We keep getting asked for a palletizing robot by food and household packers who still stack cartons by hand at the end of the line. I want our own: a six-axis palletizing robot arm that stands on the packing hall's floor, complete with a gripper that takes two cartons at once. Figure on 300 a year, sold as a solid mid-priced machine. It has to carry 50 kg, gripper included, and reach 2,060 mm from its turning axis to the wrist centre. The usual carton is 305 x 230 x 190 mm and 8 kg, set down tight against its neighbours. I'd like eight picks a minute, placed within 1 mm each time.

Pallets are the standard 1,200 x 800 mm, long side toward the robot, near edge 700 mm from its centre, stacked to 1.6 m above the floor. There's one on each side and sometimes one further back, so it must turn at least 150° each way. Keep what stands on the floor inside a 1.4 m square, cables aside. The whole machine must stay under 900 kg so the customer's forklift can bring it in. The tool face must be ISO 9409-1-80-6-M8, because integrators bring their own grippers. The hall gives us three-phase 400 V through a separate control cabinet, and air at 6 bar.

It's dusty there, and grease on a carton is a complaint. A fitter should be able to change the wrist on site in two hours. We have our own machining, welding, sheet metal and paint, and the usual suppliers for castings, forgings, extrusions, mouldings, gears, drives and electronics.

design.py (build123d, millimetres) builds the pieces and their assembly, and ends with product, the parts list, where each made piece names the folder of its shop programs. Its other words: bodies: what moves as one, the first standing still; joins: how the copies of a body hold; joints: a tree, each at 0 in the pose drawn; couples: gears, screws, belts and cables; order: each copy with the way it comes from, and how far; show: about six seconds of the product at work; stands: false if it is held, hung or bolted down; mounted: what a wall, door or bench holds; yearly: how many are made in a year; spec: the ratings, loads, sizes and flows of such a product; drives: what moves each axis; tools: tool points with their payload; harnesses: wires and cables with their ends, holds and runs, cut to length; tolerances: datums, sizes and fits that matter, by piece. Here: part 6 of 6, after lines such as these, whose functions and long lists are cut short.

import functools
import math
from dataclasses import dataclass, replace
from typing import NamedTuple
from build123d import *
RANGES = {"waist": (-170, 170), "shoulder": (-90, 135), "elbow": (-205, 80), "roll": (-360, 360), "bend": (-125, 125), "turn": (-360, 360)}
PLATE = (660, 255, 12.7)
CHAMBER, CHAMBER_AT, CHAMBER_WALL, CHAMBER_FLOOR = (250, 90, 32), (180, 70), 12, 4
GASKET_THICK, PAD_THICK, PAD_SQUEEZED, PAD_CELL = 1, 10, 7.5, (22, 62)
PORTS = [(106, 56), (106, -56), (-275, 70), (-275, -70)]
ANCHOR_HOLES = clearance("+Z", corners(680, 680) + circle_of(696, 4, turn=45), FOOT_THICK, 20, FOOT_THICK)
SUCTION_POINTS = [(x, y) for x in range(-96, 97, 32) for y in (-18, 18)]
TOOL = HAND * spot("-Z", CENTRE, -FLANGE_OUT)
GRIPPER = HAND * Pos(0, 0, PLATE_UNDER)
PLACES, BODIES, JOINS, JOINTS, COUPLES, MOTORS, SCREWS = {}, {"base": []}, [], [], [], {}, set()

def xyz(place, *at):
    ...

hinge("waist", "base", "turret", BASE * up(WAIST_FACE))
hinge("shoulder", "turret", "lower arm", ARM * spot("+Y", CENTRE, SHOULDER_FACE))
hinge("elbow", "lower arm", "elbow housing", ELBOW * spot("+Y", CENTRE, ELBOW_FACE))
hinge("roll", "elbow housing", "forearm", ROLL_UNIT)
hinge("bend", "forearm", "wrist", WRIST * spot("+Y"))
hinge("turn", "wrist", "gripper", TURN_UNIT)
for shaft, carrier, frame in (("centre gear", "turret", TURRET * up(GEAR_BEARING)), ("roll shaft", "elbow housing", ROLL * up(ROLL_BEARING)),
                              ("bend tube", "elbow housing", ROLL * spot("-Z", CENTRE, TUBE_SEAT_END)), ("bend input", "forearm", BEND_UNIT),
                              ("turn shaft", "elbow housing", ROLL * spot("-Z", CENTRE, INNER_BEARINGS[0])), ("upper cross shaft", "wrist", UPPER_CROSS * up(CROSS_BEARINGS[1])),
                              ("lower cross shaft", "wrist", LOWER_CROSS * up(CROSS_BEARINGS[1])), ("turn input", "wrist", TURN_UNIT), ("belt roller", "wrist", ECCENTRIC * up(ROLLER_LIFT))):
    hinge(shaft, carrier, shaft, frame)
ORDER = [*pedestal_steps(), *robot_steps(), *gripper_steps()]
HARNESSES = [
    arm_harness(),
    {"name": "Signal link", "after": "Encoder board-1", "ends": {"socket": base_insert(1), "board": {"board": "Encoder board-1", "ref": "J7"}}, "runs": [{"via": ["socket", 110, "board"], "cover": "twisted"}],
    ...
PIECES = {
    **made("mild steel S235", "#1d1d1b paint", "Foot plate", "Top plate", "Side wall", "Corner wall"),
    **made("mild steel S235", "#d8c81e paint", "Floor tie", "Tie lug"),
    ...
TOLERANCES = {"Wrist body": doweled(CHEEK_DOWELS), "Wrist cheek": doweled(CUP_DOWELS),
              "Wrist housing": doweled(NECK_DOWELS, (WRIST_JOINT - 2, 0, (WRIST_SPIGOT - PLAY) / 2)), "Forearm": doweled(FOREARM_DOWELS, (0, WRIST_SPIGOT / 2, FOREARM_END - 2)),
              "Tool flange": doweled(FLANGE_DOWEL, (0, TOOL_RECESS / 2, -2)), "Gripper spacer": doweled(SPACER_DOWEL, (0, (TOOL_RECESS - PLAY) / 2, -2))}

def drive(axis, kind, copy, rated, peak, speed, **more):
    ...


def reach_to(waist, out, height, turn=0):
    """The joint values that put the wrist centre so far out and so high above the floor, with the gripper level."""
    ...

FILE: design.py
product = {
    "name": "Six-axis palletizing robot on a pedestal",
    "yearly": 300,
    "pieces": PIECES,
    "bodies": BODIES,
    "joins": JOINS,
    "joints": JOINTS,
    "couples": COUPLES,
    "drives": [drive("waist", "Main", 1, 1960, 4500, 170), drive("shoulder", "Main", 2, 3400, 7500, 150), drive("elbow", "Elbow", 1, 1225, 3060, 170),
               drive("roll", "Wrist", 3, 230, 650, 250), drive("bend", "Wrist", 2, 220, 620, 250, **{"with": "roll"}), drive("turn", "Wrist", 1, 150, 390, 350, **{"with": "bend"})],
    "tools": [{"on": "Tool flange-1", "at": xyz(TOOL), "payload_kg": 50}],
    "harnesses": HARNESSES,
    "tolerances": TOLERANCES,
    "order": ORDER,
    "show": [{"move": reach_to(0, 950, 1550), "seconds": 0.9},  # lifts two cartons off the conveyor
             {"move": {**reach_to(-50, 1200, 1650, -25), "roll": 12}, "seconds": 0.9},
             {"move": reach_to(-95, 1400, 1450, -5), "seconds": 0.9},  # over the pallet
             {"move": reach_to(-95, 1400, 700, -5), "seconds": 1.1},  # lowers them onto it
             {"move": reach_to(-95, 1200, 1550, -5), "seconds": 0.9},
             {"move": reach_to(80, 1200, 1450, 80), "seconds": 1.8},  # serves the other side
             {"move": dict.fromkeys(RANGES, 0), "seconds": 1.2}],
    "stands": False,
    "mounted": ["Foot plate-1", *(f"Floor anchor-{k + 1}" for k in range(len(ANCHOR_HOLES.points)))],
    "spec": {"grams": 800000,
             "volts": 400, "watts": 7000,
             "flows": [{"of": "air", "in": xyz(GRIPPER, math.copysign(CHAMBER_AT[0], x), math.copysign(CHAMBER_AT[1], y) + SUCTION_POINTS[0][1], -CHAMBER[2] - PAD_THICK / 2),
                        "out": xyz(GRIPPER, x, y, PLATE[2] / 2), "bore": 2.5} for x, y in PORTS]},
}
